Hi Mara, our dealers keep getting asked by museums and clinics for a guide robot: a body on wheels with a touch-screen head that nods, greets a visitor and leads the way to the right room. We'd build about 3,000 a year. Dealers do the repairs, so one technician with hand tools must reach the battery and the drive electronics without stripping the body. They'd pay us around €4,500, which leaves about €1,900 for parts and labour.

It works among visitors on hard indoor floors. It has to turn round in a 550 mm gap between display cases, stay under 1.1 m tall so people see over it, and weigh under 24 kg so two people can lift it into a van. It should do 1 m/s, take 8 mm door sills and 1:12 ramps, and run 12 hours on a charge. The dock will be drawn to suit it. I want a screen of at least 12 inches that can face an adult with eyes at 1.6 m standing a metre away, and bow 10 degrees as a greeting. A 10 N press anywhere on the picture mustn't tip it. Children will poke at it, so keep the 25 mm finger gap of ISO 13854 wherever the head moves. It mustn't run into people or drive down stairs. Staff must be able to stop it at once, on ramps too, and push it away when it's dead.

We're a sheet-metal and assembly firm. Tool money only stretches to simple tools, and four people will build it without lifting gear.

**Design reasoning**

**What the floor and the visitors ask**

1. **Load cases.** I budget 21 kg, with the centre of gravity about 250 mm up and 12 mm ahead of the middle; both are estimates.
   - A 1:12 ramp pulls back with 21 × 9.81 × 0.083 = 17 N.
   - A press of 10 N at the top of the picture, at most 0.96 m up, makes 9.6 N m.
   - Twelve hours at 25 W need 300 Wh.

**Turning between display cases**

2. **Drive wheels on the middle line, in a round 410 mm base.** A three-wheeler with its drive axle 100 mm ahead of the middle would need no suspension. But it turns about that axle, so the tail of a 410 mm base sweeps a 305 mm radius, 610 mm in all. Shrunk to 350 mm, it still sweeps 2 × (175 + 100) = 550 mm, with nothing to spare. With the axle in the middle and a caster at each end, the base turns within its own outline.

3. **Gearless hub motors, 140 mm across.** The ramp needs 17 N × 0.07 m / 2 = 0.6 N m a wheel against 2 N m rated. At an 8 mm sill the front caster, with about 67 N on it, needs a 60 N push, or 2.1 N m a wheel. The two drive wheels carry an estimated 130 N together as they climb it, so each needs 130 N × 32.5 mm / 2 = 2.1 N m too, against 5 N m peak. At 982°/s they give 1.2 m/s. Having no gearbox saves cost and noise.

**Four wheels on an uneven floor**

4. **A rocker instead of a rigid chassis.** At the foot of a 1:12 ramp, rigid casters would lift the drive wheels about 5 mm off the floor. So one bent steel plate carries both wheels 60 mm behind its pivot and the front caster 72 mm ahead. The ramp's foot swings it 4.76° − 1.32° = 3.4° against the body; it has 4.5°. The rear caster is bolted to the chassis, so a press on the screen leans on something rigid. Rubber buffers cushion the body's nod when it brakes.

**A tall body that stays light at the top**

5. **Frame inside, skins outside.** Load-bearing shells would save two uprights, but the column couldn't then stand with its panels off. Two 20 × 40 mm aluminium profiles, 517 mm long, stand on a 3 mm steel deck. Hat-section brackets of 1.9 mm aluminium tie them front and rear and carry the skins. The large plates are steel in the base and aluminium above it. The 1.9 kg battery hangs between the wheels.

**A nodding head near children's fingers**

6. **Screen.** A 14 inch display sets the head at 336 × 232 mm. To face the adult in the brief it must look 36° up; the range is 40° up to 10° down.

7. **A stalk for the finger gap.** The neck's top is a barrel of 28 mm radius about the tilt axis, and the head's back stands 36 + 30 = 66 mm from that axis. That leaves 38 mm. It is the chin that needs this length: with a 24 mm stalk and a bow of 15°, only 13 mm would be left under it. Ending the bow at the brief's 10° gives back some 9 mm, and the 12 mm of extra stalk give the rest: 28 mm at full bow, and still 25 mm where the stop lever meets its pad, 1.6° further. The stalk ends in a hump that turns inside the neck and closes the joint.

8. **Motor below the axis, with a belt.** A 70 mm gearmotor on the axis outside its cheek would reach 118 mm from the middle, and the neck is only 84 mm to each side. It lies across the neck instead and drives through a 2:1 toothed belt.
   - The head's weight asks about 1.2 N m; the 12 mm of extra stalk make an estimated 1.6 kg × 9.81 × 0.012 m = 0.2 N m of it. A press at the picture's lower edge adds 10 N × 0.07 m = 0.7 N m. The sum, 1.9 N m, is over the drive's rated 1.6 N m and under its 2.1 N m peak, so it should hold against short presses. With only 0.2 N m to spare on an estimated weight, that is to be tested on a finished head.
   - Gearmotor and belt could give 2.5 × 2 = 5 N m, so the current is limited and a friction clutch slips at 2 faces × 310 N × 0.31 × 11.5 mm = 2.2 N m.
   - The belt pulls 2.2 N m / 19.1 mm = 115 N, little for two 608 bearings 84 mm apart in 9.5 mm cheeks.

**Seeing people and stairs**

9. **One lidar, one depth camera, six drop sensors.** The lidar looks out of a 16 mm slot above the base. The camera, behind an infrared-clear chest window, looks from 30° over level to 50° under it. The drop sensors guard turning and docking. A second lidar at the back would cost more than it earns: the robot only backs on to its dock, slowly. A touch on the safety edge round the front stops it as the stop button does, through relays in the same circuit; if the edge only reported the touch, the stop would hang on software.

**Stopping, and pushing it when dead**

10. **Relays, and no mechanical brake yet.** The stop button opens two relays in the motor supply, and two more short the motor windings. A switch reached through the hatch opens the shorts, so that staff can push the robot. Two wheel brakes would cost more and add width, yet the ramp needs them.

**Making**

- *Frame:* laser-cut and bent sheet, our own trade, with no tooling, on uprights sawn from stock profile. The tilt cheeks are cut the same way, then milled for their bearings.
- *Skins:* 15 mouldings in ABS, PC-ABS and PC, with walls mostly 2.5 to 3 mm. Vacuum forming has cheaper tools but can't form the screw bosses, and it adds trimming and gluing for four people. The column and neck split into front and rear, so each piece pulls straight off. Only the head shell's mould needs a slide.
- *Turned:* posts, tie bar, pivot sleeves and the tilt shaft, whose journals are ground.
- *Bought:* hub motors, casters, gearmotor, belt, bearings, battery, lidar, cameras, display, glass, speakers, switches.
- *Boards:* power, driver and navigation in the base; main, microphone and encoder above.

**Leads**

- The head's power runs up one upright and its CAN bus up the other, to a socket under the head. Loops in the column's flare let the chassis drop 180 mm.
- The head's leads pass under the tilt shaft and are tied to the head's carrier, so only a short free stretch bends.

**Assembly**

1. Build the column on its deck, then add the base cover, slot liner and chest bracket.
2. Set the belt and clutch on the bench; lower the tilt unit on to the uprights' pins.
3. Fit the front skins, the finished head and the back bracket.
4. Bring the chassis up under the column, plug its leads while it hangs low, and screw it to four posts.
5. Close the back, then fit the battery and skirt.

**Service**

- Four screws and two plugs free the skirt and bare the battery, main fuse and wheels.
- Four more let the chassis down with its boards in the open.

**Check against the brief**

- 550 mm gap: met. The base sweeps about 416 mm over its charging contacts; with the head fully up its corners sweep about 480 mm.
- Under 1.1 m: met, about 979 mm at most over the tilt's range.
- Under 24 kg: 21 kg estimated, to be weighed with the larger battery and the wheel brakes, which come on top.
- 1 m/s: met by the motors' speed, 1.2 m/s.
- Sills and ramps: met for travel and torque. Grip is to be tested; to climb an 8 mm sill the drive wheels need a friction coefficient of at least 32.5 / 62 = 0.52.
- 12 hours: to be tested with a new pack, 25.2 V × 12 Ah / 25 W = 12.1 h, with no reserve for ageing. **Missed** with a worn one: at 80% it gives 9.7 h, so it must grow to 12 / 0.8 = 15 Ah, some 0.5 kg heavier, plus what the brakes draw. Casters, skirt and lower plate leave it room only sideways. There 124 × 15 / 12 = 155 mm would go between the axle ends, 190 mm apart, but the fuse and the leads beside the pack have to be laid anew.
- Screen: met, 14 inches, 40° up, 10° down.
- 10 N press: met. 9.6 N m stands against 21 × 9.81 × 0.119 = 24.5 N m with the rear caster swung forward. I estimate the first wheel lifts at 17 N.
- Finger gap: met over the driven range, 38 mm behind the head and 28 mm under the chin at full bow. Not shown beyond it: a head pushed down on to its stop pad keeps 25 mm, with nothing left for tolerances or the pad's give. The stop lever must meet its pad sooner, or the stalk must grow. A whole hand under the chin meets at most (2.2 + 1.2) N m / 0.12 m = 28 N.
- People and stairs: to be tested forwards, with how far it runs on after a touch on the safety edge. The camera sees the floor from about 0.3 m ahead. **Missed** backwards, as the lidar is blind to the rear. Distance sensors must stop it before it backs into anyone; their number, view and place have to be worked out.
- Stop at once: to be tested on the level, where the shorted windings brake it. **Missed** on a ramp, where it creeps at an estimated 0.07 m/s, so it must not be parked there. Both wheels need spring-applied brakes, closed by the stop button and with a hand release for pushing; their room beside the wheels has to be found, and their torque worked out together with the shorted windings' for a stop downhill without tipping.
- Pushing when dead: met by the release switch as drawn. The wheel brakes will hold it too, so whether staff can work their hand release with the skirt on is to be checked.
- Dealer repair: met for access, as above. The screws are underneath, so whether one technician can lay the robot down safely is to be tested.
- €1,900: not costed; parts and labour have to be priced before release. Gearless motors, one lidar, untooled sheet metal and simple moulds serve it; the wheel brakes, larger battery and rear sensors add to it.
- Simple tools: met in kind, as 14 of the 15 moulds need no slide. Whether the tool money stretches to all 15 isn't shown; they need quotes.
- Four people, no lifting gear: met for lifting, as no lift exceeds the whole robot's estimated 21 kg, and two people may lift 24 kg. For 3,000 a year each person must build 750, so the assembly has to be timed.

Other trade-offs: braking above about 1.9 m/s², or a push of some 9 N from behind at the head, makes the body nod on its buffers. Without power the head may sink slowly. The clutch slips only 0.1 N m above the motor's limit, so each one must be set by torque.

**Open points**

- The model that follows doesn't have the wheel brakes, the rear sensors, the larger battery or the wider gap at the tilt's stop yet.
- These four, and the pricing of parts and labour, hold up its release.

design.py (build123d, millimetres) builds the pieces and their assembly, and ends with product, the parts list, where each made piece names the folder of its shop programs. Its other words: bodies: what moves as one, the first standing still; joins: how the copies of a body hold; joints: a tree, each at 0 in the pose drawn; holds_by: the pair that keeps a setting, or hand, or load; lifted: off the floor for this move; stops: copies that meet at the end of a range; couples: gears, screws, belts and cables; rolls: how it runs on the floor; cables: drawn only; order: each copy with the way it comes from, and how far; show: about six seconds of the product at work; along: threaded on before the wire is fixed; bends: pressed aside as the other moves; in_place: wound, tied or threaded where it sits; carries: the load of its use; yearly: how many are made in a year; spec: the ratings, loads, sizes and flows of such a product; drives: what moves each axis. Part 1 of 4:

FILE: design.py
"""Wheeled guide robot with a nodding touch-screen head."""

import math
from bisect import bisect
from functools import cache
from itertools import accumulate

from build123d import *


SIDES = (-1, 1)
UP, DOWN, FRONT, REAR = (0, 0, 1), (0, 0, -1), (0, -1, 0), (0, 1, 0)
STANDING = (Align.CENTER, Align.CENTER, Align.MIN)
HANGING = (Align.CENTER, Align.CENTER, Align.MAX)
CLEAR = {3: 3.4, 4: 4.5, 5: 5.5, 6: 6.6}  # ISO 273, medium
CLINCH = {4: (5.4, 7.9, 2), 5: (6.4, 8.7, 2), 6: (8.75, 11.05, 4.08)}  # hole, body, height
STANDOFF_D, BOARD, TAP_ROOM = 4.2, 1.6, 5
WALL, SEAM, DRAFT = 2.5, 0.4, 1
PILOT = {2.2: 1.75, 2.9: 2.3, 3.5: 2.8}  # for screws that form their own thread


def grid(x, y, about=(0, 0)):
    return [(about[0] + i * x, about[1] + k * y) for i in SIDES for k in SIDES]


def tan(degrees):
    return math.tan(math.radians(degrees))


def polar(r, degrees, about=(0, 0)):
    return about[0] + r * math.cos(math.radians(degrees)), about[1] + r * math.sin(math.radians(degrees))


# Base shells
BASE_R, BASE_WALL, BASE_CROWN_R = 205, 3, 365
SKIRT_Z, SKIRT_TOP, BAND_TOP = 27, 33, 54
BAND_END, BAND_END_TOP = -78, -98
CREASE_R, CREASE_Z, DECK_R, DECK_Z = 188, 143, 166, 148
ROOF_Z, ROOF_R, COLLAR_R = 164, 169.5, 90
EDGE_R, EDGE_BULGE = 199, 2
EDGE_LEAD_ANGLE, EDGE_LEAD_Z = -135, 49
DECK_OPENING = (152, 64, 8)
DECK_SCREWS = grid(45, 48)
TOWERS = grid(134, 108)
CONTACT_ANGLES, CONTACT_W, CONTACT_H, CONTACT_IN, CONTACT_EAR, CONTACT_TRAVEL = (57, 123), 26, 17, 176, 19, 2.5
DROP_ANGLES, DROP_R, DROP_EAR, FLOOR_BOSS_TOP = (-110, -70, 180, 0, 110, 70), 187, 15, 37  # outside the wheels and casters whichever way it goes
LEAD_CLIPS, CLIP_W, CLIP_REACH, DROP_LEAD_D = [(171, 76, -40), (125, 78, 25)], 7, 6.5, 2.5  # x, y and turn of the clips behind each wheel
CLIP_R = (DROP_LEAD_D + WALL) / 2
DOCK_EYE_Y, DOCK_EYE_SCREWS, DOCK_NOSE, DOCK_PLUG_L = 150, [(s * 9, 0) for s in SIDES], (3.5, 9, 4.5), 8

# Running gear. The body stands on the rear caster and on the pivot of a rocker, which shares its load between the wheels and the front caster.
# So a touch on the screen leans on a rigid caster, and the push at a sill presses the wheels down
WHEEL_D, WHEEL_W, TRACK, RIM_D = 140, 44, 300, 112
AXLE_Z, AXLE_D, AXLE_FLATS, AXLE_L, AXLE_COLLAR_D, AXLE_PLAY = WHEEL_D / 2, 16, 14, 17, 24, 0.1  # M16 x 1.5
CASTER_Y, CASTER_TRAIL, CASTER_D, CASTER_HUB_D = 132, 25, 63, 50
CASTER_HOLES, CASTER_PLATE, CASTER_WELL_R = grid(27.5, 22), 2, 60.5
ROCKER_T, ROCKER_R, ROCKER_X, ROCKER_EYE_R, PIVOT_EYE_R = 4.76, 4.8, 112, 15, 17
WEB_REAR, WEB_BEND_END, WEB_FRONT, FLANGE_Z = -102, -136, -162, 58
PIVOT_Y, PIVOT_Z, WHEELS_UP, WHEELS_DOWN = -60, 64, 4, 4.5  # degrees: the wheels keep the floor at a sill of 10 and at both ends of a 1:12 ramp
PIVOT_BORE, PIVOT_D, PIVOT_BALL, PIVOT_INNER_W, PIVOT_OUTER_W = 10, 19, 16, 9, 6  # GE 10 C, ISO 12240-1: it lines itself up with a bent ear
PIVOT_SEAT, SLEEVE_D = PIVOT_D - 0.03, PIVOT_BORE - 0.04
SLEEVE_L, SLEEVE_BORE, SLEEVE_COLLAR_D, SLEEVE_COLLAR = 12.5, 6.2, 18, 2.5
BUFFER_Y, BUFFER_D, BUFFER_H, BUFFER_HOLE, BUFFER_GAP = -85, 12, 8, 5, 0.5  # 1 N m a degree: they cushion the body's nod as it brakes

# Chassis
PLATE, PLATE_R, LOWER_Z, UPPER_Z, LOWER_R = 3.04, 3.2, 84, 135, 188
LOWER_TOP, UPPER_TOP = LOWER_Z + PLATE, UPPER_Z + PLATE
UPPER = (236, 190, 10)
EAR_X, EAR_W, WHEEL_NOTCH_Y, BAY_X, BAY_Y, NOSE_CUT_Y = 120, 24, 74, 92, 20, -96
POSTS, POST_D, POST_L, POST_THREAD = grid(96, 85), 15, UPPER_Z - LOWER_TOP, 13
GROMMETS, GROMMET_D = [(-75, -80), (75, -80), (75, 80)], 20
RISERS, RISER_D = [(s * 24, 0) for s in SIDES], 36
BATTERY, BATTERY_Z = (124, 134, 49), 33
PLUG_Y, PLUG_Z, PLUG_NOSE, PLUG_GRIP, PLUG_PITCH = 0, 54, (6, 13.5, 7), 0.04, 7.2  # XT60
FUSE_AT, FUSE_BODY, FUSE_EAR, FUSE_LEAD_Z = (85, 44), (14, 30, 28), 13, 66
SOCKET_BODY, SOCKET_TAIL, SOCKET_MOUTH, LOOM_PLUG_L, SKIRT_SOCKETS = (22, 9), 10, 12, 14, [(s * 88, 114) for s in SIDES]  # 12 ways, 3 mm pitch
THIN, THIN_R = 1.52, 1.5
CRADLE_SCREWS = grid(45, 80)
LIDAR_Y, LIDAR_Z, LIDAR_W, LIDAR_H = -125, 119, 56, 51
LIDAR_HOLES, LIDAR_FEET = grid(21, 21), [(s * 42, 40) for s in SIDES]
BASE_BOARD, BASE_BOARD_HOLES, BASE_STANDOFF = (72, 130), grid(31, 60), 10
POWER_X, DRIVER_X, NAVIGATION_X, DRIVER_TAIL = 74, 0, -74, 16
BASE_BOARD_Z = LOWER_Z + BASE_STANDOFF

# Column skin: a flare
FOOT_R, FOOT_Z, FOOT_CORNER_Z, FOOT_ROUND = 174, 163, 166, 6
FLARE_ANGLE, WAIST_ROUND, TRUNK_ANGLE = 42, 140, 1.6
SHOULDER_R, SHOULDER_Z, SHOULDER_SLOPE = 109.5, 673, 10
# Outlines on the skin: degrees round from the front, and height
SHIELD_LINE = [(0, 216), (9, 217), (18, 222), (26.5, 233), (34, 251), (43.5, 286), (50, 328), (55, 370), (58.5, 413), (61.5, 457), (64.5, 489), (69, 502), (78, 508), (90, 510), (104, 510)]
WINDOW_LINE = [(0, 355), (19, 359), (33, 371), (44, 391), (52, 418), (56.5, 455), (57.5, 524), (57.5, 614), (57.5, 700), (57.5, 790)]
GRILLE_LINE = [(0, 562), (14, 563), (26, 567), (41, 576), (52, 591), (60, 610), (66, 640), (70, 700), (72, 790)]
SHIELD_SEAM_Z, BACK_SEAM_Z = 386, 510
INLAY, RECESS, LEDGE_IN, LEDGE_OUT, LEDGE_W = 2, 2.2, 4.3, 2.7, 3
CLOTH, CLOTH_AT = 0.5, 0.1
WINDOW_BEVEL = (1.6, 0.6)  # wide, deep
BUTTON_Z, BUTTON_D, BUTTON_RING_D, BUTTON_HOLE, BUTTON_SEAT_Y, BUTTON_POCKET_R = 333, 28, 39, 30.5, -95, 26
DEPTH_BEND_Z, DEPTH_TILT, DEPTH_TAB, DEPTH_AT, DEPTH_HOLES = 535, 10, (34, 84), 44, 28
DEPTH_VIEW, DEPTH_VIEW_Z = (48, 106, 8), 478
SPEAKER_X, SPEAKER_Z, SPEAKER_HOLES = 21.5, 605, 28
STOP_Z, STOP_SEAT_Y, STOP_HOLE, STOP_TAIL, STOP_NOSE, STOP_PLUG_L = 585, 102, 16.3, 40, (8, 9, 6), 12
HATCH, HATCH_Z = (64, 150, 12), 390
SWITCH, SWITCH_Z, RELEASE, RELEASE_Z = (22, 30), 412, (42, 33), 364

# Column frame
UPRIGHT_X, UPRIGHT_W, UPRIGHT_D, UPRIGHT_L, UPRIGHT_CORE, UPRIGHT_THREAD = 60, 20, 40, 517, 4.2, 16
SLOT = [(3.1, 0), (3.1, 1.8), (5.5, 1.8), (5.5, 3.4), (2.8, 6.1)]  # half a slot of a 20 series profile
HAT_T, HAT_R, HAT_Y, HAT_X, HAT_FOOT, HAT_Z = 1.9, 2, 76, 48, 69.5, (250, 640)
HAT_SCREWS = grid(UPRIGHT_X, 140, (0, 440))
FRONT_SCREWS, SHIELD_SCREWS, CHEST_SCREWS = grid(87, 35, (0, 305)), grid(35, 37, (0, 303)), grid(35, 67, (0, 478))
REAR_SCREWS, BACK_SCREWS = grid(32, 102, (0, 387)), grid(32, 46, (0, 581))
HATCH_SCREWS = [(0, HATCH_Z + s * 58) for s in SIDES]
SADDLE_SCREW_Z, SADDLE_LEG, SADDLE_PLAY = 630, 102, 0.1
PIN_D, PIN_PLAY, HAT_PIN_Z, HAT_PIN_L, SADDLE_PIN_ZS, SADDLE_PIN_L = 4, 0.15, 270, 45, (580, 640), 24
TIE_ZS, TIE_D, TIE_OFF, WASHER_T = (260, 520), 12.5, 9.3, 1
LOOP_YS, LOOP_ZS = (-58, 72), (174, 205, 236)  # the service loops of the column's leads

# Neck: its z stands square on the sloping shoulder. Rows: height, width, front, back, fullness, widest line. Its depth, hollowed in front for the chin
NECK = Pos(0, 0, SHOULDER_Z) * Rot(SHOULDER_SLOPE, 0, 0)
NECK_ROWS = [(SEAM, -109, 109, -110, 111, 2, 0), (15, -104, 104, -95, 105, 2.05, -2), (30, -98, 98, -76, 97, (2.15, 2.3), -4), (45, -93, 93, -53, 87, (2.3, 2.7), -7),
             (60, -89, 89, -38, 76, (2.5, 3.1), -9), (80, -85, 85, -37, 60, (2.8, 3.6), -12), (110, -84, 84, -43, 36, (3.6, 4.4), -18), (130, -84, 84, -47, 19, (4.4, 5), -21), (175, -84, 84, -51, 7, 5, -23)]
NECK_CROWN = (28, "y")
NOTCH_X, NOTCH_FRONT_Z, NOTCH_REAR_Z = 29.5, 120.5, 167
POCKET_Y, POCKET_Z, POCKET_TOP, POCKET_WALL = -31, 95, 138, 1.5  # a finger's room under the bowed stalk
SADDLE_Z, TAB_FRONT_Y, TAB_REAR_Y = -5, -76, 68
HEAD_SOCKET, TILT_RISER = (0, 46), (-22, 12)
USB_SOCKET, USB_BODY, USB_NOSE, USB_PLUG_L = (26, 46), (13, 7.5), (8.3, 2.5, 6.5), 14  # USB-C
NECK_FRONT_SCREWS, NECK_REAR_SCREWS = [(s * 20, 10) for s in SIDES], [(s * 56, 13) for s in SIDES]
NECK_TIE_SCREWS, NECK_TIE_Y = [(s * 26, 104) for s in SIDES], -20

# Tilt drive, in the neck's frame
TILT_Y, TILT_Z, TILT_NOW, TILT_UP, TILT_DOWN = -23, 147, 20, 40, 10
CHEEK_X, CHEEK_T, CHEEK_R, CHEEK_SCREWS, CHEEK_THREAD, TENON = 38.5, 9.53, 20, (-22, 28), 12, (3, 16)
BEARING_D, BEARING_BORE, BEARING_W, BEARING_RING, SHOULDER_BORE = 22, 8, 7, 12.5, 18.5  # 608
BEARING_SEAT = BEARING_D - 0.02  # N7
JOURNAL_D, CLUTCH_SEAT_D = BEARING_BORE + 0.005, BEARING_BORE - 0.02  # k5, and free for the bearing to pass
BAR_AT, BAR_D, BAR_THREAD = (3, 119), 12.7, 13
BELT_PITCH, BELT_W, BELT_T, TEETH_SMALL, TEETH_LARGE, PULLEY_W = 3, 9, 1.2, 20, 40, 12  # 3MGT, 270 long
BELT_CENTRES, BELT_ANGLE = 89.5, -67
MOTOR_AT = polar(BELT_CENTRES, BELT_ANGLE, (TILT_Y, TILT_Z))
MOTOR_HOLES = [polar(15.5, BELT_ANGLE + a, MOTOR_AT) for a in (60, 120, 240, 300)]
MOTOR_L, MOTOR_BOSS_SLOT, MOTOR_POCKET, MOTOR_SUNK = 70, 12.4, 37.6, 6.5
MOTOR_IN, MOTOR_OUT = 6, 1.5  # slid right in, the motor lets the belt pass over its pulley's flange
MOTOR_SLOT_AT, *MOTOR_SLOTS = [polar((MOTOR_OUT - MOTOR_IN) / 2, BELT_ANGLE, at) for at in (MOTOR_AT, *MOTOR_HOLES)]
DISC_T, LINING_T, SPACER_L, KEY_PLAY = 2.28, 1, 3.5, 0.03
CLUTCH_CONE_H = 1  # 310 N as set by the nut: the clutch slips at 2.2 N m
DISC_X = CHEEK_X + BEARING_W + SPACER_L
PULLEY_X = DISC_X + DISC_T + LINING_T
NUT_X = PULLEY_X + PULLEY_W + LINING_T + DISC_T + CLUTCH_CONE_H
SHAFT_D, SHAFT_NECK_D, SHAFT_LEFT, SHAFT_RIGHT, SHAFT_THREAD = 15, 11, -48.5, 78.5, 12
SHAFT_SHOULDER = CHEEK_X - 1
SHAFT_FLAT, CLUTCH_FLAT, SCREW_FLAT, SCREW_FLAT_X, SHAFT_SCREW_X = 4.5, 3, 5.5, 19, 13
MAGNET_D, MAGNET_H = 6, 2.5
LEVER_X, LEVER_T, LUG_ANGLE, LUG_W, LUG_R = -SHAFT_SHOULDER, 4.76, 42.5, 8, 30
STOP_PINS, STOP_PIN_HOLE = [polar(26, a, (TILT_Y, TILT_Z)) for a in (-117, -28)], 3.98
ENCODER_HOLES, ENCODER_GAP = [(0, s * 15.5) for s in SIDES], 4

# Head: its z points out of the screen. It stands on a stalk, so that its back and chin keep 25 from the neck, even where the stop lever meets its pad (ISO 13854, finger)
STALK, HEAD_DROP = 36, 12
SHAFT = NECK * Pos(0, TILT_Y, TILT_Z) * Rot(90 - TILT_NOW - SHOULDER_SLOPE, 0, 0)
AXIS_IN_HEAD = Pos(0, HEAD_DROP, -STALK)
HEAD = SHAFT * AXIS_IN_HEAD.inverse()
HEAD_W, HEAD_H, HEAD_CORNER, HEAD_Y = 336, 232, 24, 32
FACE_Z, HEAD_SEAM_Z, BACK_Z, BACK_ROUND = 60, 55, 30, 9
GLASS, GLASS_ROOM, BOND, BEZEL_WALL = (321, 185, 1.1), 0.8, 0.1, 2.8
TAPE_W, TAPE_T, LEDGE_T, TOUCH_SLOT = 5, 1, 1.5, (3, 24)
BEZEL_Z, TAPE_Z = FACE_Z - BEZEL_WALL, FACE_Z - GLASS[2] - TAPE_T
DISPLAY_Z = TAPE_Z - LEDGE_T
PICTURE, DISPLAY, DISPLAY_Y = (310, 174), (316, 186, 3), 30  # 14 inch, 16:9
DISPLAY_PAD = (50, 8, 8)  # the pads press on the display's border, over the bezel's ledge and beside the carrier's screws
LENSES, LENS_Y = ((-64, 9), (-45, 4.5)), 137
CHIN_HOLES, CHIN_Z, CHIN_D = (-66, 0, 66), 40, 3
HUMP_R, HUMP_X = 23.5, 28
HEAD_SCREWS, HEAD_BOSS_Z = [(x, y) for x in (-146, 0, 146) for y in (-73, 137)], 46
SPREADER_Z, SPREADER_T, SPREADER_SCREWS = 47.6, 2.28, grid(95, 104, (0, 31))
LOOM_D, USB_D, LOOM_TIE_Y, LOOM_TIE_HOLE, LOOM_OFF = 6, 4, 22, 4.8, 8.5
BRACKET_T, BRACKET_R, BRACKET_X, BRACKET_HOLES = 2.66, 2.7, 24.5, [(38, s * 20) for s in SIDES]
BRACKET_SCREWS = [(s * x, y + HEAD_DROP) for s in SIDES for x, y in BRACKET_HOLES]
MAIN_AT, MAIN_BOARD, MAIN_HOLES, MAIN_STANDOFF, MODULE = (102, 35), (96, 120), grid(43, 55), 8, (42, 42, 3)
MIC_Y, MIC_Z, MIC_BOARD, MIC_XS, MIC_HOLES = -73, 52.2, (170, 14), [30 * k - 75 for k in range(6)], [(s * 60, 0) for s in SIDES]
MIC_PORT, MIC_SEAL_T, MIC_SEAL_GAP = 1.2, 1.5, 1


# ---------------------------------------------------------------- shapes that several pieces share


def nearest(shapes, point):
    return shapes.sort_by_distance(Vector(point))[0]


def seat(point, way):
    """The place of a screw, nut or boss whose z points that way."""
    return Location(Plane(origin=point, z_dir=way))


def turned(outline):
    """A solid of revolution about z, from (radius, z) corners."""
    with BuildPart() as piece:
        with BuildSketch(Plane.XZ):
            Polygon(*outline, align=None)
        revolve(axis=Axis.Z)
    return piece.part


@cache
def ring(bore, outside, high):
    with BuildPart() as piece:
        Cylinder(outside / 2, high, align=STANDING)
        Hole(bore / 2)
    return piece.part


def pin(d, length, draft=DRAFT):
    """A cone that is d across at z = 0 and widens toward -z: a boss, or the steel of a sunk hole."""
    return turned([(0, 0), (d / 2, 0), (d / 2 + length * tan(draft), -length), (0, -length)])


def drafted(sketch, start, end, draft=DRAFT):
    """The sketch at z = start, narrowing toward z = end."""
    with BuildPart() as piece:
        extrude(sketch.moved(Pos(0, 0, start)), amount=abs(end - start), dir=(0, 0, math.copysign(1, end - start)), taper=draft)
    return piece.part


def panel(wide, high, corner, at=(0, 0)):
    with BuildSketch() as outline:
        with Locations(at):
            RectangleRounded(wide, high, corner)
    return outline.sketch


def slab(x=(-300, 300), y=(-300, 300), z=(0, 900)):
    return Solid.make_box(x[1] - x[0], y[1] - y[0], z[1] - z[0], Plane((x[0], y[0], z[0])))


def bent_strip(line, thick, radius):
    """The section of a bent sheet. One face follows the square corners of line; the metal lies to its left."""
    line = [Vector(p) for p in line]
    ways = [(b - a).normalized() for a, b in zip(line, line[1:])]
    left = [Vector(-w.Y, w.X) * thick for w in ways]
    other = [line[0] + left[0], *(p + a + b for p, a, b in zip(line[1:], left, left[1:])), line[-1] + left[-1]]
    with BuildSketch() as strip:
        Polygon(*line, *other[::-1], align=None)
        for p, q, a, b in zip(line[1:], other[1:], ways, ways[1:]):
            inside, outside = (q, p) if a.cross(b).Z > 0 else (p, q)
            fillet(nearest(strip.vertices(), inside), radius)
            fillet(nearest(strip.vertices(), outside), radius + thick)
    return strip.sketch


# ---------------------------------------------------------------- the skin of base and column


@cache
def base_skin(inset=0.0):
    """The base's outer body, or what lies inset inside it."""
    with BuildPart() as skin:
        with BuildSketch(Plane.XZ):
            with BuildLine():
                crease = (CREASE_R - 0.8 * inset, CREASE_Z - 0.8 * inset)
                Polyline(crease, (DECK_R, DECK_Z - inset), (0, DECK_Z - inset), (0, 0), (BASE_R - inset + 0.5, 0), (BASE_R - inset, SKIRT_TOP))
                RadiusArc((BASE_R - inset, SKIRT_TOP), crease, -(BASE_CROWN_R - inset))
            make_face()
        revolve(axis=Axis.Z)
    return skin.part


def band_outline(grow):
    """Where the dark safety edge runs round the front, with its slanted ends."""
    with BuildPart() as band:
        with BuildSketch(Plane.YZ):
            Polygon((-220, SKIRT_TOP - 2), (BAND_END + 2 + grow, SKIRT_TOP - 2), (BAND_END_TOP + grow, BAND_TOP + grow), (-220, BAND_TOP + grow), align=None)
        extrude(amount=220, both=True)
    return band.part


def trunk_r(z, inset=0.0):
    return SHOULDER_R - inset - (SHOULDER_Z - z) * tan(TRUNK_ANGLE)


@cache
def column_skin(inset=0.0):
    """The column's outer body, or what lies inset inside it. It runs on past the foot and the shoulder."""
    foot = (FOOT_R - inset, FOOT_CORNER_Z - inset * tan(FLARE_ANGLE / 2))
    rise = (foot[0] - trunk_r(foot[1], inset)) / (tan(FLARE_ANGLE) + tan(TRUNK_ANGLE))
    waist = (trunk_r(foot[1] + rise, inset), foot[1] + rise)
    with BuildPart() as skin:
        with BuildSketch(Plane.XZ) as profile:
            Polygon((0, 100), (foot[0], 100), foot, waist, (trunk_r(750, inset), 750), (0, 750), align=None)
            fillet(nearest(profile.vertices(), waist), WAIST_ROUND + inset)
            fillet(nearest(profile.vertices(), foot), max(FOOT_ROUND - inset, 1))
        revolve(axis=Axis.Z)
    return skin.part


def column_wall(outer, inner):
    return column_skin(outer) - column_skin(inner)


@cache
def field(line, grow=0.0):
    """All of the column's front that lies above an outline, grown by that much. Its edge points at the column's axis."""
    unrolled = [Vector(100 * math.radians(a), z) for a, z in line]
    guide = Edge.make_spline([Vector(-p.X, p.Y) for p in unrolled[:0:-1]] + unrolled)
    spots = [guide @ (k / 90) + (guide % (k / 90)).cross(Vector(UP)) * grow for k in range(91)]
    rails = [Edge.make_spline([(r * math.sin(p.X / 100), -r * math.cos(p.X / 100), p.Y) for p in spots], parameters=list(range(91))) for r in (60, 200)]
    front = ring(140, 380, 640).moved(Pos(0, 0, 130)) & slab(y=(-300, 6))
    parts = front.split(Face.make_surface_from_curves(*rails), keep=Keep.ALL)
    return next(part for part in parts if part.is_inside((0, -100, 740)))


def shield_field(grow):
    return field(tuple(SHIELD_LINE), grow)


def window_field(grow):
    return field(tuple(WINDOW_LINE), grow)


def grille_field(grow):
    return field(tuple(GRILLE_LINE), grow)


def over_shoulder(drop=0.0):
    return slab(z=(-drop, 300)).moved(NECK)


def column_rib(z, r, arc):
    """A level rib round the inside of the front, from the wall in to r."""
    with BuildPart() as rib:
        with BuildSketch(Plane.XZ):
            Polygon((r, z - 0.55), (r + 14, z - 1.3), (r + 14, z + 1.3), (r, z + 0.55), align=None)
        revolve(axis=Axis.Z, revolution_arc=arc)
    return rib.part.moved(Rot(0, 0, -90 - arc / 2)) & column_skin(WALL / 2)


def button_pocket(grow, floor):
    """The U-shaped hollow round the lit button, with its floor at y = floor."""
    r = BUTTON_POCKET_R + grow
    with BuildSketch() as outline:
        with Locations((0, BUTTON_Z)):
            Circle(r)
        Polygon(*[(s * x, z) for s, turn in ((1, 1), (-1, -1)) for x, z in (polar(r, -8, (0, BUTTON_Z)), (r + 3.5, BUTTON_Z + 30 + grow))[::turn]], align=None)
    return Plane.XZ * drafted(outline.sketch, 14 - floor, -floor, 2)


def stop_pocket(grow, floor):
    return pin(46 + 2 * grow, 16, 10).moved(seat((0, floor, STOP_Z), FRONT))


def switch_pockets(grow):
    """Funnels through the hatch: a wide one to the main switch, and one for a fingertip to the brake release."""
    return [Plane.XZ * drafted(panel(wide + 2 * grow, high + 2 * grow, 6 + grow, (0, z)), -110, -HAT_Y - clear, 5) for wide, high, z, clear in ((32, 39, SWITCH_Z, 3.5), (20, 32, RELEASE_Z, 9))]


def hatch_outline(grow):
    return Plane.XZ * drafted(panel(HATCH[0] + 2 * grow, HATCH[1] + 2 * grow, HATCH[2] + grow, (0, HATCH_Z)), -110, -85)


def wells(spots, y, grow=0.0):
    """Sunk holes for screws that go in from behind and bear at y."""
    return [pin(8.6 + 2 * grow, 70).moved(seat((x, y - grow, z), FRONT)) for x, z in spots]


# ---------------------------------------------------------------- the neck's loft


def section(x, y0, y1, z0, z1, n, mid, slope, side):
    """Half an outline across X at x: y0 to y1 wide at height mid, reaching z0 or z1. n: 2 an ellipse, 6 nearly square."""
    y, half = (y0 + y1) / 2, (y1 - y0) / 2
    high, power = (z1 - mid, n[0]) if side > 0 else (z0 - mid, n[1])
    lean = min(slope * abs(high), 0.6 * half)
    turns = [k * math.pi / 400 for k in range(401)]
    rise = [abs(math.sin(t)) ** (2 / power) if 0 < k < 400 else 0 for k, t in enumerate(turns)]
    fine = [Vector(x, y + (half - lean * r) * math.copysign(abs(math.cos(t)) ** (2 / power), math.cos(t)), mid + high * r) for t, r in zip(turns, rise)]
    run = [0, *accumulate((b - a).length for a, b in zip(fine, fine[1:]))]
    spots = [(bisect(run, s := run[-1] * k / 24) - 1, s) for k in range(1, 24)]
    points = [fine[0], *(fine[i] + (fine[i + 1] - fine[i]) * ((s - run[i]) / (run[i + 1] - run[i])) for i, s in spots), fine[-1]]
    ways = [Vector(0, -lean, way * high).normalized() * (run[-1] / 24) for way in (1, -1)]
    return Wire([Edge.make_spline(points, ways, parameters=list(range(25)), scale=False), Edge.make_line((x, y0, mid), (x, y1, mid))])


def crowned(row, depth):
    """Rows that close the top as a barrel about the tilt axis."""
    x, y0, y1, z0, z1, n, mid = row
    return [(x - depth * (1 - math.sqrt(1 - f * f)), y0, y1, mid + (z0 - mid) * f, mid + (z1 - mid) * f, n, mid) for f in (1, 0.99, 0.97, 0.93, 0.87, 0.8, 0.7, 0.6, 0.5, 0.4, 0.3, 0.2, 0.1)]


def even(rows, count=26):
    """Rows at even steps, on curves that pass through the given ones and never overshoot them."""
    flat = [(*r[:5], *(r[5] if isinstance(r[5], tuple) else (r[5], r[5])), r[6]) for r in rows]
    steps = [math.hypot(b[0] - a[0], max(abs(v - u) for u, v in zip(a[1:5], b[1:5]))) for a, b in zip(flat, flat[1:])]
    rates = [[(v - u) / h for u, v in zip(a, b)] for a, b, h in zip(flat, flat[1:], steps)]
    slopes = [rates[0], *([2 * p * q / (p + q) if p * q > 0 else 0 for p, q in zip(a, b)] for a, b in zip(rates, rates[1:])), rates[-1]]
    out = []
    for i in range(count):
        s, k = i * sum(steps) / (count - 1), 0
        while k < len(steps) - 1 and s > steps[k]:
            s, k = s - steps[k], k + 1
        t, h = s / steps[k], steps[k]
        r = [(1 + 2 * t) * (1 - t) ** 2 * a + t * (1 - t) ** 2 * h * p + t * t * (3 - 2 * t) * b + t * t * (t - 1) * h * q for a, b, p, q in zip(flat[k], flat[k + 1], slopes[k], slopes[k + 1])]
        out.append((*r[:5], (r[5], r[6]), r[7]))
    return out


def neck_rows(inset=0.0):
    rows, last = NECK_ROWS, len(NECK_ROWS) - 1
    if inset:
        slope = lambda k, i: (rows[min(k + 1, last)][i] - rows[max(k - 1, 0)][i]) / (rows[min(k + 1, last)][0] - rows[max(k - 1, 0)][0])
        rows = [(r[0], *(r[i] + inset * math.hypot(1, slope(k, i)) * (1 if i % 2 else -1) for i in range(1, 5)), *r[5:]) for k, r in enumerate(rows)]
        rows[0] = (rows[0][0] - 0.3, *rows[0][1:])
    return even(rows[:-1] + crowned((rows[-1][0] - inset, *rows[-1][1:]), NECK_CROWN[0] - inset))


def neck_plane(side):
    return Plane(origin=(0, side * SEAM / 2, 0), x_dir=UP, z_dir=REAR)


@cache
def neck_skin(side, inset=0.0):
    """The front (-1) or rear (1) half of the neck, or the room inset inside it, which reaches 1 past the parting."""
    rows = [(*r[:6], r[6] - side * bool(inset)) for r in neck_rows(inset)]
    return Solid.make_loft([neck_plane(side) * section(*r, tan(DRAFT), side) for r in rows])


# ---------------------------------------------------------------- mouldings of the base


def tower(inset):
    """A hollow post of the skirt that reaches up to the lower plate."""
    return pin(15 - 1.7 * inset, LOWER_Z - SKIRT_Z - 1 + inset, 1.5).moved(Pos(0, 0, LOWER_Z - inset))


def contact_place(angle):
    return Rot(0, 0, angle) * Pos(CONTACT_IN, 0, SKIRT_TOP + 0.2)


def drop_place(angle):
    """Its ear lies along the rim, toward the nearer caster."""
    return Rot(0, 0, angle) * Pos(DROP_R, 0, FLOOR_BOSS_TOP) * Rot(0, 0, 180 * (angle % 180 > 90))


def clip_places(s):
    """They lead a side drop sensor's cable round the wheel, clear of its tyre."""
    return [Pos(s * x, y, FLOOR_BOSS_TOP) * Rot(0, 0, s * turn) for x, y, turn in LEAD_CLIPS]


CONTACT_SCREWS = [(contact_place(a) * Pos(8, s * CONTACT_EAR)).position for a in CONTACT_ANGLES for s in SIDES]
DROP_SCREWS = [(drop_place(a) * Pos(0, DROP_EAR)).position for a in DROP_ANGLES]
CLIP_SCREWS = [place.position for s in SIDES for place in clip_places(s)]
RECEIVER_SCREWS = [(x, y + DOCK_EYE_Y) for x, y in DOCK_EYE_SCREWS]


def floor_openings(grow):
    with BuildSketch() as openings:
        with Locations(*[(0, s * CASTER_Y) for s in SIDES]):
            Circle(CASTER_WELL_R + grow)
        with Locations(*[(s * TRACK / 2, 0) for s in SIDES]):
            RectangleRounded(WHEEL_W + 10 + 2 * grow, 132 + 2 * grow, 8 + grow)
    return openings.faces()


def make_skirt():
    floor = SKIRT_Z + BASE_WALL
    band = turned([(EDGE_R - 2.6, floor - 0.5), (EDGE_R + 0.05, floor - 0.5), (EDGE_R - 0.3, BAND_TOP), (EDGE_R - 2.2, BAND_TOP)])
    lip = turned([(BASE_R - 5.8, floor - 1), (BASE_R - 3.3, floor + 1), (BASE_R - 3.6, SKIRT_TOP + 5), (BASE_R - 5.2, SKIRT_TOP + 5)])
    with BuildPart() as skirt:
        with BuildSketch(Plane.XZ):
            with BuildLine():
                Polyline((BASE_R, SKIRT_TOP), (BASE_R - 3.9, SKIRT_TOP), (BASE_R - 7, floor), (0, floor), (0, SKIRT_Z), (BASE_R - 7, SKIRT_Z))
                RadiusArc((BASE_R - 7, SKIRT_Z), (BASE_R, SKIRT_TOP), -8)
            make_face()
        revolve(axis=Axis.Z)
        # The safety edge is stuck to this wall, and its lead lies in the notch
        add(band & (band_outline(0) + slab(y=(-220, BAND_END + 2), z=(0, SKIRT_TOP))))
        add(drafted(panel(12, 5, 1, (EDGE_R, 0)), BAND_TOP + 1, EDGE_LEAD_Z - 2).moved(Rot(0, 0, EDGE_LEAD_ANGLE)), mode=Mode.SUBTRACT)
        # The lip centres the base cover
        add(lip & slab(y=(BAND_END + 12, 150)))
        for outline in floor_openings(2):
            add(drafted(outline, floor - 1, floor + 6))
        for outline in floor_openings(0.3):
            add(drafted(outline, floor + 7, SKIRT_Z - 1), mode=Mode.SUBTRACT)
        with Locations(*TOWERS):
            add(tower(0))
            add(tower(WALL), mode=Mode.SUBTRACT)
            Hole(CLEAR[4] / 2)
        with Locations(*[(p.X, p.Y, FLOOR_BOSS_TOP) for p in CONTACT_SCREWS + DROP_SCREWS + CLIP_SCREWS]):
            add(pin(6, 8))
            Cylinder(PILOT[2.9] / 2, 8, align=HANGING, mode=Mode.SUBTRACT)
        with Locations(*[(*polar(DROP_R, a), SKIRT_Z - 1) for a in DROP_ANGLES]):
            Cone(6, 6.2, 5, align=STANDING, mode=Mode.SUBTRACT)
    return skirt.part


def contact_notch(angle):
    """Room for a charging contact in the base cover's rim."""
    return drafted(panel(40, CONTACT_W + 2, 1, (20, 0)), -3, CONTACT_H + 0.5).moved(contact_place(angle))


def make_base_cover():
    under = DECK_Z - BASE_WALL
    with BuildPart() as cover:
        add(base_skin())
        add(base_skin(BASE_WALL), mode=Mode.SUBTRACT)
        add(slab(z=(-1, SKIRT_TOP + SEAM)), mode=Mode.SUBTRACT)
        add(band_outline(SEAM), mode=Mode.SUBTRACT)
        add([contact_notch(a) for a in CONTACT_ANGLES], mode=Mode.SUBTRACT)
        # A ring rib and four bosses stand on the upper plate
        add(turned([(COLLAR_R - 2.7, UPPER_TOP), (COLLAR_R - 1.3, UPPER_TOP), (COLLAR_R - 1.1, under + 1), (COLLAR_R - 2.9, under + 1)]))
        with Locations(*[seat((x, y, UPPER_TOP), DOWN) for x, y in DECK_SCREWS]):
            add(pin(8.5, under + 1 - UPPER_TOP))
            Hole(CLEAR[4] / 2)
        add(drafted(panel(*DECK_OPENING), under - 1, DECK_Z + 1), mode=Mode.SUBTRACT)
        with Locations((0, LIDAR_Y, under - 1)):
            Cone(LIDAR_W / 2 + 1.7, LIDAR_W / 2 + 1.5, 5, align=STANDING, mode=Mode.SUBTRACT)
    return cover.part


def liner_body(inset):
    """Roof and collar of the lidar slot as a solid, from the side that looks down into the slot."""
    r = COLLAR_R - inset
    with BuildPart() as body:
        add(turned([(0, DECK_Z + inset), (r, DECK_Z + inset), (r + 0.6, ROOF_Z + inset), (2 * ROOF_R, ROOF_Z + inset), (2 * ROOF_R, 230), (0, 230)]))
        with Locations((0, LIDAR_Y, LIDAR_Z + LIDAR_H + 3 + inset)):
            add(pin(LIDAR_W + 4 + 2 * inset, 14, 2), mode=Mode.SUBTRACT)
    return body.part


def make_slot_liner():
    with BuildPart() as liner:
        add(liner_body(0))
        add(liner_body(WALL), mode=Mode.SUBTRACT)
        add(turned([(0, 140), (ROOF_R + 0.6, 140), (ROOF_R - 0.6, 190), (0, 190)]), mode=Mode.INTERSECT)
        add(drafted(panel(*DECK_OPENING), DECK_Z + 4, DECK_Z - 1), mode=Mode.SUBTRACT)
        with Locations(*DECK_SCREWS):
            Hole(CLEAR[4] / 2)
        # Screws and plug of the dock receiver
        with Locations(*RECEIVER_SCREWS):
            Hole(CLEAR[3] / 2)
        add(drafted(panel(DOCK_NOSE[0] + 4.5, DOCK_NOSE[1] + 4, 1.5, (0, DOCK_EYE_Y)), ROOF_Z + 4, ROOF_Z - 1), mode=Mode.SUBTRACT)
    return liner.part


# ---------------------------------------------------------------- mouldings of the column


def bosses(spots, y, skin, length=36):
    """Bosses that reach back from the front wall to y."""
    return [pin(7, length, 0.6).moved(seat((x, y, z), REAR)) & skin for x, z in spots]


def pilots(spots, y, depth, skin):
    """Holes for the bosses' screws, cored down to the wall."""
    return [Solid.make_cone(PILOT[3.5] / 2 + 0.05, PILOT[3.5] / 2 + 0.05 - depth * tan(0.55), depth, Plane((x, y, z), z_dir=FRONT)) & skin for x, z in spots]


def make_front_shell():
    foot_y = -UPRIGHT_D / 2 - HAT_T
    with BuildPart() as shell:
        add(column_wall(0, LEDGE_IN) & slab(y=(-300, -SEAM / 2), z=(FOOT_Z, 600)))
        add(column_skin(WALL) - shield_field(3), mode=Mode.SUBTRACT)
        # The shield's opening, with a ledge behind the seam
        add(shield_field(SEAM / 2) - column_skin(LEDGE_OUT), mode=Mode.SUBTRACT)
        add(shield_field(-LEDGE_W), mode=Mode.SUBTRACT)
        add(column_rib(192, 139, 140))
        add(bosses(FRONT_SCREWS, foot_y, column_skin(WALL / 2), 45))
        add(pilots(FRONT_SCREWS, foot_y, 27, column_skin(WALL - 0.5)), mode=Mode.SUBTRACT)
    return shell.part


@cache
def black_front():
    """Shield and chest frame as one, with the recess for window and grille."""
    with BuildPart() as front:
        add(column_wall(0, RECESS + WALL - 0.3) & slab(y=(-300, -SEAM / 2)))
        add(shield_field(-SEAM / 2), mode=Mode.INTERSECT)
        add(column_skin(WALL) - window_field(LEDGE_W), mode=Mode.SUBTRACT)
        add(window_field(SEAM / 2) - column_skin(RECESS), mode=Mode.SUBTRACT)
        add(over_shoulder(), mode=Mode.SUBTRACT)
    return front.part


def make_shield():
    with BuildPart() as shield:
        add(black_front() & slab(z=(0, SHIELD_SEAM_Z - SEAM / 2)))
        add(button_pocket(WALL, BUTTON_SEAT_Y + WALL) & column_skin(RECESS + 0.15))
        add(button_pocket(0, BUTTON_SEAT_Y), mode=Mode.SUBTRACT)
        with Locations(seat((0, BUTTON_SEAT_Y, BUTTON_Z), FRONT)):
            Hole(BUTTON_HOLE / 2, 10)
        add(bosses(SHIELD_SCREWS, -HAT_Y, column_skin(WALL / 2)))
        add(pilots(SHIELD_SCREWS, -HAT_Y, 26, column_skin(WALL - 0.5)), mode=Mode.SUBTRACT)
    return shield.part


def make_chest_frame():
    with BuildPart() as frame:
        add(black_front() & slab(z=(SHIELD_SEAM_Z + SEAM / 2, 900)))
        # Openings for the depth camera and the speakers, and the bosses
        for outline in (panel(*DEPTH_VIEW, (0, DEPTH_VIEW_Z)), panel(92, 52, 12, (0, SPEAKER_Z))):
            add(Plane.XZ * drafted(outline, 80, 112), mode=Mode.SUBTRACT)
        add(bosses(CHEST_SCREWS, -HAT_Y, column_skin(RECESS + 1)))
        add(pilots(CHEST_SCREWS, -HAT_Y, 26, column_skin(RECESS + 1.8)), mode=Mode.SUBTRACT)
    return frame.part


def make_chest_window():
    with BuildPart() as window:
        add(column_wall(RECESS - INLAY - BOND, RECESS - BOND) & window_field(-SEAM / 2))
        add(grille_field(SEAM / 2), mode=Mode.SUBTRACT)
        outside = window.faces().sort_by(SortBy.AREA)[-1]
        chamfer(outside.edges().sort_by(SortBy.LENGTH)[-1], *WINDOW_BEVEL, reference=outside)
    return window.part


def speaker_field(outer, inner):
    return (column_wall(outer, inner) & window_field(-SEAM / 2) & grille_field(-SEAM / 2)) - over_shoulder()


def make_speaker_grille():
    with BuildPart() as grille:
        add(speaker_field(CLOTH_AT + CLOTH, RECESS - BOND))
        add([Plane.XZ * drafted(panel(5, 20, 2, (7.5 * k, SPEAKER_Z + s * 11.5)), 112, 92) for k in range(-5, 6) for s in SIDES], mode=Mode.SUBTRACT)
    return grille.part


def make_speaker_cloth():
    with BuildPart() as cloth:
        add(speaker_field(CLOTH_AT, CLOTH_AT + CLOTH))
    return cloth.part


def rear_panel(low, high, screws):
    """A stretch of the column's back with its sunk screw bosses."""
    with BuildPart() as shell:
        add(column_wall(0, WALL) & slab(y=(SEAM / 2, 300), z=(low, high)))
        add([well & column_skin(WALL / 2) for well in wells(screws, HAT_Y + 2, 2)])
        add(wells(screws, HAT_Y + 2), mode=Mode.SUBTRACT)
        with Locations(*[seat((x, HAT_Y + 3, z), REAR) for x, z in screws]):
            Hole(CLEAR[4] / 2, 4)
    return shell.part


def seam_tabs(*heights):
    """Ribs that reach behind the side seams and keep the halves flush."""
    ribs = [Plane.XZ * drafted(panel(14, 2.2, 0.6, (s * (trunk_r(z) - 1), z)), -42, 6, 0.6) for z in heights for s in SIDES]
    return [rib & column_skin(LEDGE_OUT) for rib in ribs] + [rib & column_skin(WALL / 2) & slab(y=(SEAM / 2, 50)) for rib in ribs]


def make_rear_shell():
    with BuildPart() as shell:
        add(rear_panel(FOOT_Z, BACK_SEAM_Z - SEAM / 2, REAR_SCREWS))
        add(seam_tabs(312, 370, 428, 486))
        add([rib.moved(Rot(0, 0, 180)) for rib in (column_rib(192, 139, 140), column_rib(300, 91.5, 140), column_rib(474, 96, 140))])
        add(hatch_outline(SEAM), mode=Mode.SUBTRACT)
        with BuildSketch(Plane.XZ):
            with Locations((0, 248)), GridLocations(1, 7, 1, 5):
                SlotOverall(70, 2.5)
        extrude(amount=-140, mode=Mode.SUBTRACT)
    return shell.part


def make_service_hatch():
    with BuildPart() as hatch:
        add(rear_panel(HATCH_Z - 90, HATCH_Z + 90, HATCH_SCREWS))
        add(hatch_outline(0).fuse(slab(x=(-15, 15), y=(70, 90))), mode=Mode.INTERSECT)
        add([pocket & column_skin(WALL / 2) for pocket in switch_pockets(2)])
        add(switch_pockets(0), mode=Mode.SUBTRACT)
    return hatch.part


def make_back_panel():
    with BuildPart() as back:
        add(rear_panel(BACK_SEAM_Z + SEAM / 2, 720, BACK_SCREWS))
        add(over_shoulder(), mode=Mode.SUBTRACT)
        add(seam_tabs(535, 595, 655))
        add(stop_pocket(WALL, STOP_SEAT_Y - WALL) & column_skin(WALL / 2))
        add(stop_pocket(0, STOP_SEAT_Y), mode=Mode.SUBTRACT)
        with Locations(seat((0, STOP_SEAT_Y, STOP_Z), REAR)):
            Hole(STOP_HOLE / 2, 6)
    return back.part


# ---------------------------------------------------------------- mouldings of neck and head


def neck_opening(low, side, end_y, grow=0.0):
    """As wide as the head's stalk needs, from low up, and from the neck's front (-1) or rear (1) in to end_y."""
    outline = panel(2 * (NOTCH_X + grow) + 1.6, 100, 3 + grow, (0, low - grow + 49.4))
    return Plane.XZ * drafted(outline, -(TILT_Y + side * 36), -end_y)


def neck_notch(side):
    """The opening in which the head's hump turns."""
    return neck_opening(NOTCH_REAR_Z if side > 0 else NOTCH_FRONT_Z, side, TILT_Y - side * 8)


def make_neck_front():
    inner = neck_skin(-1, WALL / 2)
    with BuildPart() as cover:
        add(neck_skin(-1))
        add(neck_skin(-1, WALL), mode=Mode.SUBTRACT)
        # The pocket under the stalk; its back wall closes the gap to the hump
        add(neck_opening(POCKET_Z, -1, POCKET_Y + WALL, POCKET_WALL) & slab(z=(0, POCKET_TOP)) & inner)
        add(neck_opening(POCKET_Z, -1, POCKET_Y), mode=Mode.SUBTRACT)
        add(neck_notch(-1), mode=Mode.SUBTRACT)
        add(bosses(NECK_FRONT_SCREWS, TAB_FRONT_Y, inner) + bosses(NECK_TIE_SCREWS, NECK_TIE_Y, inner, NECK_TIE_Y - POCKET_Y - 1))
        floor = neck_skin(-1, WALL - 0.5)
        add(pilots(NECK_FRONT_SCREWS, TAB_FRONT_Y, 26, floor) + pilots(NECK_TIE_SCREWS, NECK_TIE_Y, NECK_TIE_Y - POCKET_Y - 2, slab(z=(0, 200))), mode=Mode.SUBTRACT)
    return cover.part


def neck_wells(grow=0.0):
    return wells(NECK_REAR_SCREWS, TAB_REAR_Y + 2, grow) + wells(NECK_TIE_SCREWS, NECK_TIE_Y + 2, grow)


def make_neck_rear():
    with BuildPart() as cover:
        add(neck_skin(1))
        add(neck_skin(1, WALL), mode=Mode.SUBTRACT)
        inner = neck_skin(1, WALL / 2)
        add([well & inner for well in neck_wells(2)])
        add([well & slab(y=(-40, -10)) for well in wells(NECK_TIE_SCREWS, NECK_TIE_Y + 2, 2)])
        add(neck_wells(), mode=Mode.SUBTRACT)
        with Locations(*[seat((x, y + 1, z), REAR) for spots, y in ((NECK_REAR_SCREWS, TAB_REAR_Y), (NECK_TIE_SCREWS, NECK_TIE_Y)) for x, z in spots]):
            Cylinder(2.15, 4, mode=Mode.SUBTRACT)
        add(neck_notch(1), mode=Mode.SUBTRACT)
    return cover.part


def head_outline(inset):
    return panel(HEAD_W - 2 * inset, HEAD_H - 2 * inset, HEAD_CORNER - inset, (0, HEAD_Y))


def round_display(size, grow, corner):
    return panel(size[0] + 2 * grow, size[1] + 2 * grow, corner, (0, DISPLAY_Y))


TOUCH_X = GLASS[0] / 2 + GLASS_ROOM / 2


def make_bezel():
    with BuildPart() as bezel:
        add(drafted(head_outline(0), HEAD_SEAM_Z, FACE_Z, 2))
        fillet(bezel.edges().group_by(Axis.Z)[-1], 2)
        add(drafted(head_outline(WALL), HEAD_SEAM_Z - 1, BEZEL_Z), mode=Mode.SUBTRACT)
        # The ledge carries the glass on its tape and the display behind, framed by a rib
        add(drafted(round_display(GLASS, 2.6, 3), BEZEL_Z + 0.5, DISPLAY_Z))
        add(drafted(round_display(DISPLAY, 1.9, 2), DISPLAY_Z + 0.5, DISPLAY_Z - 2.8))
        add(drafted(round_display(DISPLAY, 0.45, 0.6), DISPLAY_Z - 4, DISPLAY_Z), mode=Mode.SUBTRACT)
        add(drafted(round_display(GLASS, GLASS_ROOM + 0.05, 2), FACE_Z + 1, TAPE_Z), mode=Mode.SUBTRACT)
        add(drafted(round_display(PICTURE, 0.5, 1), FACE_Z, DISPLAY_Z - 1), mode=Mode.SUBTRACT)
        # The touch sensor's tail passes the display's edge
        add(drafted(panel(*TOUCH_SLOT, 0.5, (TOUCH_X - TOUCH_SLOT[0] / 2 + 0.3, DISPLAY_Y)), TAPE_Z + 0.5, DISPLAY_Z - 0.5), mode=Mode.SUBTRACT)
        add(drafted(panel(8, TOUCH_SLOT[1] + 2, 0.5, (TOUCH_X - 2, DISPLAY_Y)), DISPLAY_Z - 4, DISPLAY_Z), mode=Mode.SUBTRACT)
        for spots, top, screw_d in ((HEAD_SCREWS, HEAD_BOSS_Z, 2.9), (SPREADER_SCREWS, SPREADER_Z, 2.9), ([(x, MIC_Y + y) for x, y in MIC_HOLES], MIC_Z, 2.2)):
            with Locations(*[seat((x, y, top), DOWN) for x, y in spots]):
                add(pin(2 * screw_d, BEZEL_Z + 1 - top))
                add(pin(PILOT[screw_d] + 0.1, BEZEL_Z + 1.2 - top, -0.6), mode=Mode.SUBTRACT)
        # The microphones listen to the front through tubes under the screen
        with Locations(*[seat((x, MIC_Y, MIC_Z + MIC_SEAL_GAP), DOWN) for x in MIC_XS]):
            add(pin(4.2, 5))
            Hole(MIC_PORT / 2, 9)
        for x, d in LENSES:
            with Locations((x, LENS_Y)):
                Hole(d / 2)
    return bezel.part


@cache
def head_back(inset=0.0):
    """The head's back as a solid, or what lies inset inside it. Its stalk ends in a hump about the tilt axis."""
    r, front = HUMP_R - inset, STALK + BACK_Z + inset + 1
    with BuildPart() as hump:
        with BuildSketch(Plane.YZ):
            Circle(r)
            edge = polar(r, -1.5)
            Polygon(edge, (edge[0] + front * tan(1.5), front), (-edge[0] - front * tan(1.5), front), (-edge[0], edge[1]), align=None)
        extrude(amount=40, both=True)
        add(drafted(panel(2 * (HUMP_X - inset + front * tan(DRAFT)), 80, 1), front + 1, -30), mode=Mode.INTERSECT)
    with BuildPart() as back:
        add(drafted(head_outline(inset), HEAD_SEAM_Z + bool(inset), BACK_Z + inset, 1.5))
        fillet(back.edges().group_by(Axis.Z)[0], BACK_ROUND - inset)
        add(hump.part.moved(AXIS_IN_HEAD))
    return back.part


def head_wells(grow=0.0):
    return [pin(6.4 + 2 * grow, 20).moved(Pos(x, y, HEAD_BOSS_Z - 2 + grow)) for x, y in HEAD_SCREWS]


def hump_opening(grow=0.0):
    """The way in for the shaft and the cables."""
    cuts = drafted(panel(47 + 2 * grow, 33.4 + 2 * grow, 3, (0, -2.5)), -30, -4 + grow), drafted(panel(70, SHAFT_D + 2.4 + 2 * grow, 1), -30, SHAFT_FLAT + 1 + grow)
    return [cut.moved(AXIS_IN_HEAD) for cut in cuts]


def chin_pins():
    return [Solid.make_cone(CHIN_D / 2 + 0.2, CHIN_D / 2 - 0.05, 8, Plane((x, HEAD_Y - HEAD_H / 2 - 4, CHIN_Z), z_dir=REAR)) for x in CHIN_HOLES]

def make_head_shell():
    with BuildPart() as shell:
        add(head_back())
        add(head_back(WALL), mode=Mode.SUBTRACT)
        add(chin_pins(), mode=Mode.SUBTRACT)
        add(hump_opening(), mode=Mode.SUBTRACT)
        add([well & head_back(WALL / 2) for well in head_wells(2)])
        add(head_wells(), mode=Mode.SUBTRACT)
        with Locations(*HEAD_SCREWS):
            Hole(1.6)
        for outline in [panel(1.5, 150, 0.5, (s * 33, 15)) for s in SIDES] + [panel(290, 1.5, 0.5, (0, -58))]:
            add(drafted(outline, BACK_Z + 2, BACK_Z + 6.5, 0.6))
        with BuildSketch():
            with Locations(*[(s * MAIN_AT[0], 40) for s in SIDES]), GridLocations(1, 8, 1, 7):
                SlotOverall(56, 2.2)
        extrude(amount=BACK_Z + 4, mode=Mode.SUBTRACT)
    return shell.part


# ---------------------------------------------------------------- chassis

FRONT_CASTER_HOLES, REAR_CASTER_HOLES = ([(x, y + s * CASTER_Y) for x, y in CASTER_HOLES] for s in SIDES)
LIDAR_SCREWS = [(x, y + LIDAR_Y) for x, y in LIDAR_FEET]
BASE_STANDOFFS = [(middle + x, y) for middle in (POWER_X, DRIVER_X, NAVIGATION_X) for x, y in BASE_BOARD_HOLES]
UPRIGHT_HOLES = grid(UPRIGHT_X, UPRIGHT_D / 4)
FUSE_SCREW = (FUSE_AT[0] - FUSE_EAR, FUSE_AT[1])
EAR_IN, ARM_IN, ARM_X = EAR_X - PLATE, ROCKER_X - ROCKER_T, ROCKER_X - ROCKER_T / 2
BUFFERS = [(s * ARM_X, BUFFER_Y) for s in SIDES]


def plate(outline, thick, *holes):
    """A flat piece of sheet with groups of round holes, each (diameter, places)."""
    with BuildPart() as piece:
        with BuildSketch():
            add(outline)
            for d, spots in holes:
                with Locations(*spots):
                    Circle(d / 2, mode=Mode.SUBTRACT)
        extrude(amount=thick)
    return piece.part


def socket_hole(body=SOCKET_BODY):
    return panel(body[0] + 0.2, body[1] + 0.2, 0.4)


def make_lower_plate():
    """Its two ears carry the rocker's pivot."""
    pivot_z, relief_x = PIVOT_Z - LOWER_Z, EAR_IN - PLATE_R - 2
    relief_front, relief_rear = (PIVOT_Y + s * (EAR_W / 2 + 4) for s in SIDES)
    with BuildSketch() as outline:
        Circle(LOWER_R)
        notch = [(200, WHEEL_NOTCH_Y), (EAR_X, WHEEL_NOTCH_Y), (EAR_X, BAY_Y), (BAY_X, BAY_Y), (BAY_X, -BAY_Y), (EAR_X, -BAY_Y),
                 (EAR_X, relief_rear), (relief_x, relief_rear), (relief_x, relief_front), (200, relief_front)]
        for s in SIDES:
            Polygon(*[(s * x, y) for x, y in notch[::s]], align=None, mode=Mode.SUBTRACT)
        with Locations((0, NOSE_CUT_Y - 50)):
            Rectangle(2 * EAR_X, 100, mode=Mode.SUBTRACT)
        fillet([v for v in outline.vertices() if abs(v.Y) > 1], 3)
        with Locations(*SKIRT_SOCKETS):
            add(socket_hole(), mode=Mode.SUBTRACT)
    with BuildPart() as lower:
        extrude(outline.sketch, amount=PLATE)
        with BuildSketch(Plane.XZ.offset(-PIVOT_Y)):
            add(bent_strip([(-EAR_IN, pivot_z - EAR_W / 2), (-EAR_IN, 0), (EAR_IN, 0), (EAR_IN, pivot_z - EAR_W / 2)], PLATE, PLATE_R))
        extrude(amount=EAR_W / 2, both=True)
        fillet(lower.edges().filter_by(Axis.X).group_by(Axis.Z)[0], 6)
        with Locations(seat((0, PIVOT_Y, pivot_z), (1, 0, 0))):
            Cylinder(CLINCH[6][0] / 2, 2 * EAR_X, mode=Mode.SUBTRACT)
        for d, spots in ((CLINCH[5][0], REAR_CASTER_HOLES), (CLINCH[4][0], [*TOWERS, *CRADLE_SCREWS, FUSE_SCREW]), (CLEAR[6], POSTS), (STANDOFF_D, BASE_STANDOFFS), (GROMMET_D, GROMMETS), (BUFFER_HOLE, BUFFERS)):
            with Locations(*spots):
                Cylinder(d / 2, PLATE, align=STANDING, mode=Mode.SUBTRACT)
    return lower.part


def make_upper_plate():
    return plate(panel(*UPPER), PLATE, (CLEAR[6], POSTS), (CLEAR[5], UPRIGHT_HOLES), (CLINCH[4][0], DECK_SCREWS + LIDAR_SCREWS), (RISER_D, RISERS))


def keyed_hole(d, flat, play=KEY_PLAY):
    """A sliding fit on a shaft with two flats."""
    with BuildSketch() as hole:
        Circle(d / 2 + play)
        Rectangle(2 * d, 2 * (flat + play), mode=Mode.INTERSECT)
    return hole.sketch


def stop_on_arm(edge_y, degrees):
    """The spot (y, z) of the rocker's arm that meets an edge of the lower plate when it has swung so far."""
    pivot = Vector(PIVOT_Y, PIVOT_Z)
    return tuple(pivot + (Vector(edge_y, LOWER_Z) - pivot).rotate(Axis.Z, -degrees))[:2]


def make_rocker():
    """Carries the wheels behind its pivot and the front caster ahead of it."""
    nose_stop = [stop_on_arm(NOSE_CUT_Y + along, -WHEELS_DOWN) for along in (0, 3)]
    land = [(BUFFER_Y + s * (BUFFER_D / 2 + 2.5), LOWER_Z - BUFFER_H - BUFFER_GAP) for s in SIDES]
    top = [(WEB_REAR, LOWER_Z - ROCKER_R), *nose_stop, *land, (PIVOT_Y, PIVOT_Z + PIVOT_EYE_R), stop_on_arm(-BAY_Y, WHEELS_UP), (0, AXLE_Z + ROCKER_EYE_R)]
    with BuildSketch() as arm:
        Polygon((WEB_REAR, FLANGE_Z), (PIVOT_Y, PIVOT_Z - PIVOT_EYE_R), (0, AXLE_Z - ROCKER_EYE_R), *top[::-1], align=None)
        fillet(nearest(arm.vertices(), land[0]), 2)
        with Locations((0, AXLE_Z)):
            Circle(ROCKER_EYE_R)
            add(keyed_hole(AXLE_D, AXLE_FLATS / 2, AXLE_PLAY), mode=Mode.SUBTRACT)
        with Locations((PIVOT_Y, PIVOT_Z)):
            Circle(PIVOT_SEAT / 2, mode=Mode.SUBTRACT)
    with BuildPart() as rocker:
        with BuildSketch(Plane.XZ.offset(-WEB_REAR)):
            add(bent_strip([(-ARM_IN, FLANGE_Z), (-ARM_IN, LOWER_Z), (ARM_IN, LOWER_Z), (ARM_IN, FLANGE_Z)], ROCKER_T, ROCKER_R))
        extrude(amount=WEB_REAR - WEB_BEND_END, dir=FRONT)
        with BuildSketch(Plane.XY.offset(LOWER_Z)) as nose:
            Polygon((92, WEB_BEND_END), (-92, WEB_BEND_END), (-40, WEB_FRONT), (40, WEB_FRONT), align=None)
            fillet(nose.vertices().group_by(Axis.Y)[0], 10)
        extrude(amount=ROCKER_T)
        with BuildSketch(Plane.YZ.offset(-ROCKER_X), Plane.YZ.offset(ARM_IN)):
            add(arm.sketch)
        extrude(amount=ROCKER_T)
        with Locations(*[(x, y, LOWER_Z) for x, y in FRONT_CASTER_HOLES]):
            Hole(5 / 2)
    return rocker.part


def sleeve_outline():
    """(radius, z) along the pivot sleeve, from the face that sits on the ear."""
    collar, journal = SLEEVE_COLLAR_D / 2, SLEEVE_D / 2
    return [(collar - 0.5, 0), (collar, 0.5), (collar, SLEEVE_COLLAR), (journal, SLEEVE_COLLAR), (journal, SLEEVE_L - 0.3), (journal - 0.3, SLEEVE_L)]


def make_pivot_sleeve():
    """Its collar spreads the screw's clamp round the ear's hole. The bearing floats on its journal, and so takes up the ears' spacing."""
    with BuildPart() as sleeve:
        with BuildSketch(Plane.XZ):
            Polygon((0, 0), *sleeve_outline(), (0, SLEEVE_L), align=None)
        revolve(axis=Axis.Z)
        Hole(SLEEVE_BORE / 2)
    return sleeve.part


def pillar(d, length, size, thread):
    """A round bar that is tapped at both ends."""
    with BuildPart() as bar:
        Cylinder(d / 2, length, align=STANDING)
        chamfer(bar.edges().filter_by(GeomType.CIRCLE), 0.5)
        for z, way in ((0, DOWN), (length, UP)):
            with Locations(seat((0, 0, z), way)):
                add(tapped(size, thread, thread + TAP_ROOM), mode=Mode.SUBTRACT)
    return bar.part


def make_post():
    return pillar(POST_D, POST_L, 6, POST_THREAD)


def tapped(d, thread, drilled):
    """The room of a blind tapped hole, from z = 0 down."""
    core = {4: 3.3, 5: 4.2, 6: 5}[d] / 2
    return turned([(0, 0), (d / 2, 0), (d / 2, -thread), (core, -thread), (core, -drilled), (0, -drilled - core * tan(31))])


def make_battery_cradle():
    wall, side, high = BATTERY[1] / 2 + 0.5, BATTERY[0] / 2 + 0.5, LOWER_Z - BATTERY_Z
    with BuildPart() as cradle:
        with BuildSketch(Plane.YZ):
            add(bent_strip([(88, high), (wall, high), (wall, 0), (-wall, 0), (-wall, high), (-88, high)], THIN, THIN_R))
        extrude(amount=side - 4, both=True)
        with BuildSketch(Plane.XZ):
            add(bent_strip([(side, 14), (side, 0), (-side, 0), (-side, 14)], THIN, THIN_R))
        extrude(amount=wall - 6, both=True)
        with Locations(*CRADLE_SCREWS):
            Hole(CLEAR[4] / 2)
    return cradle.part
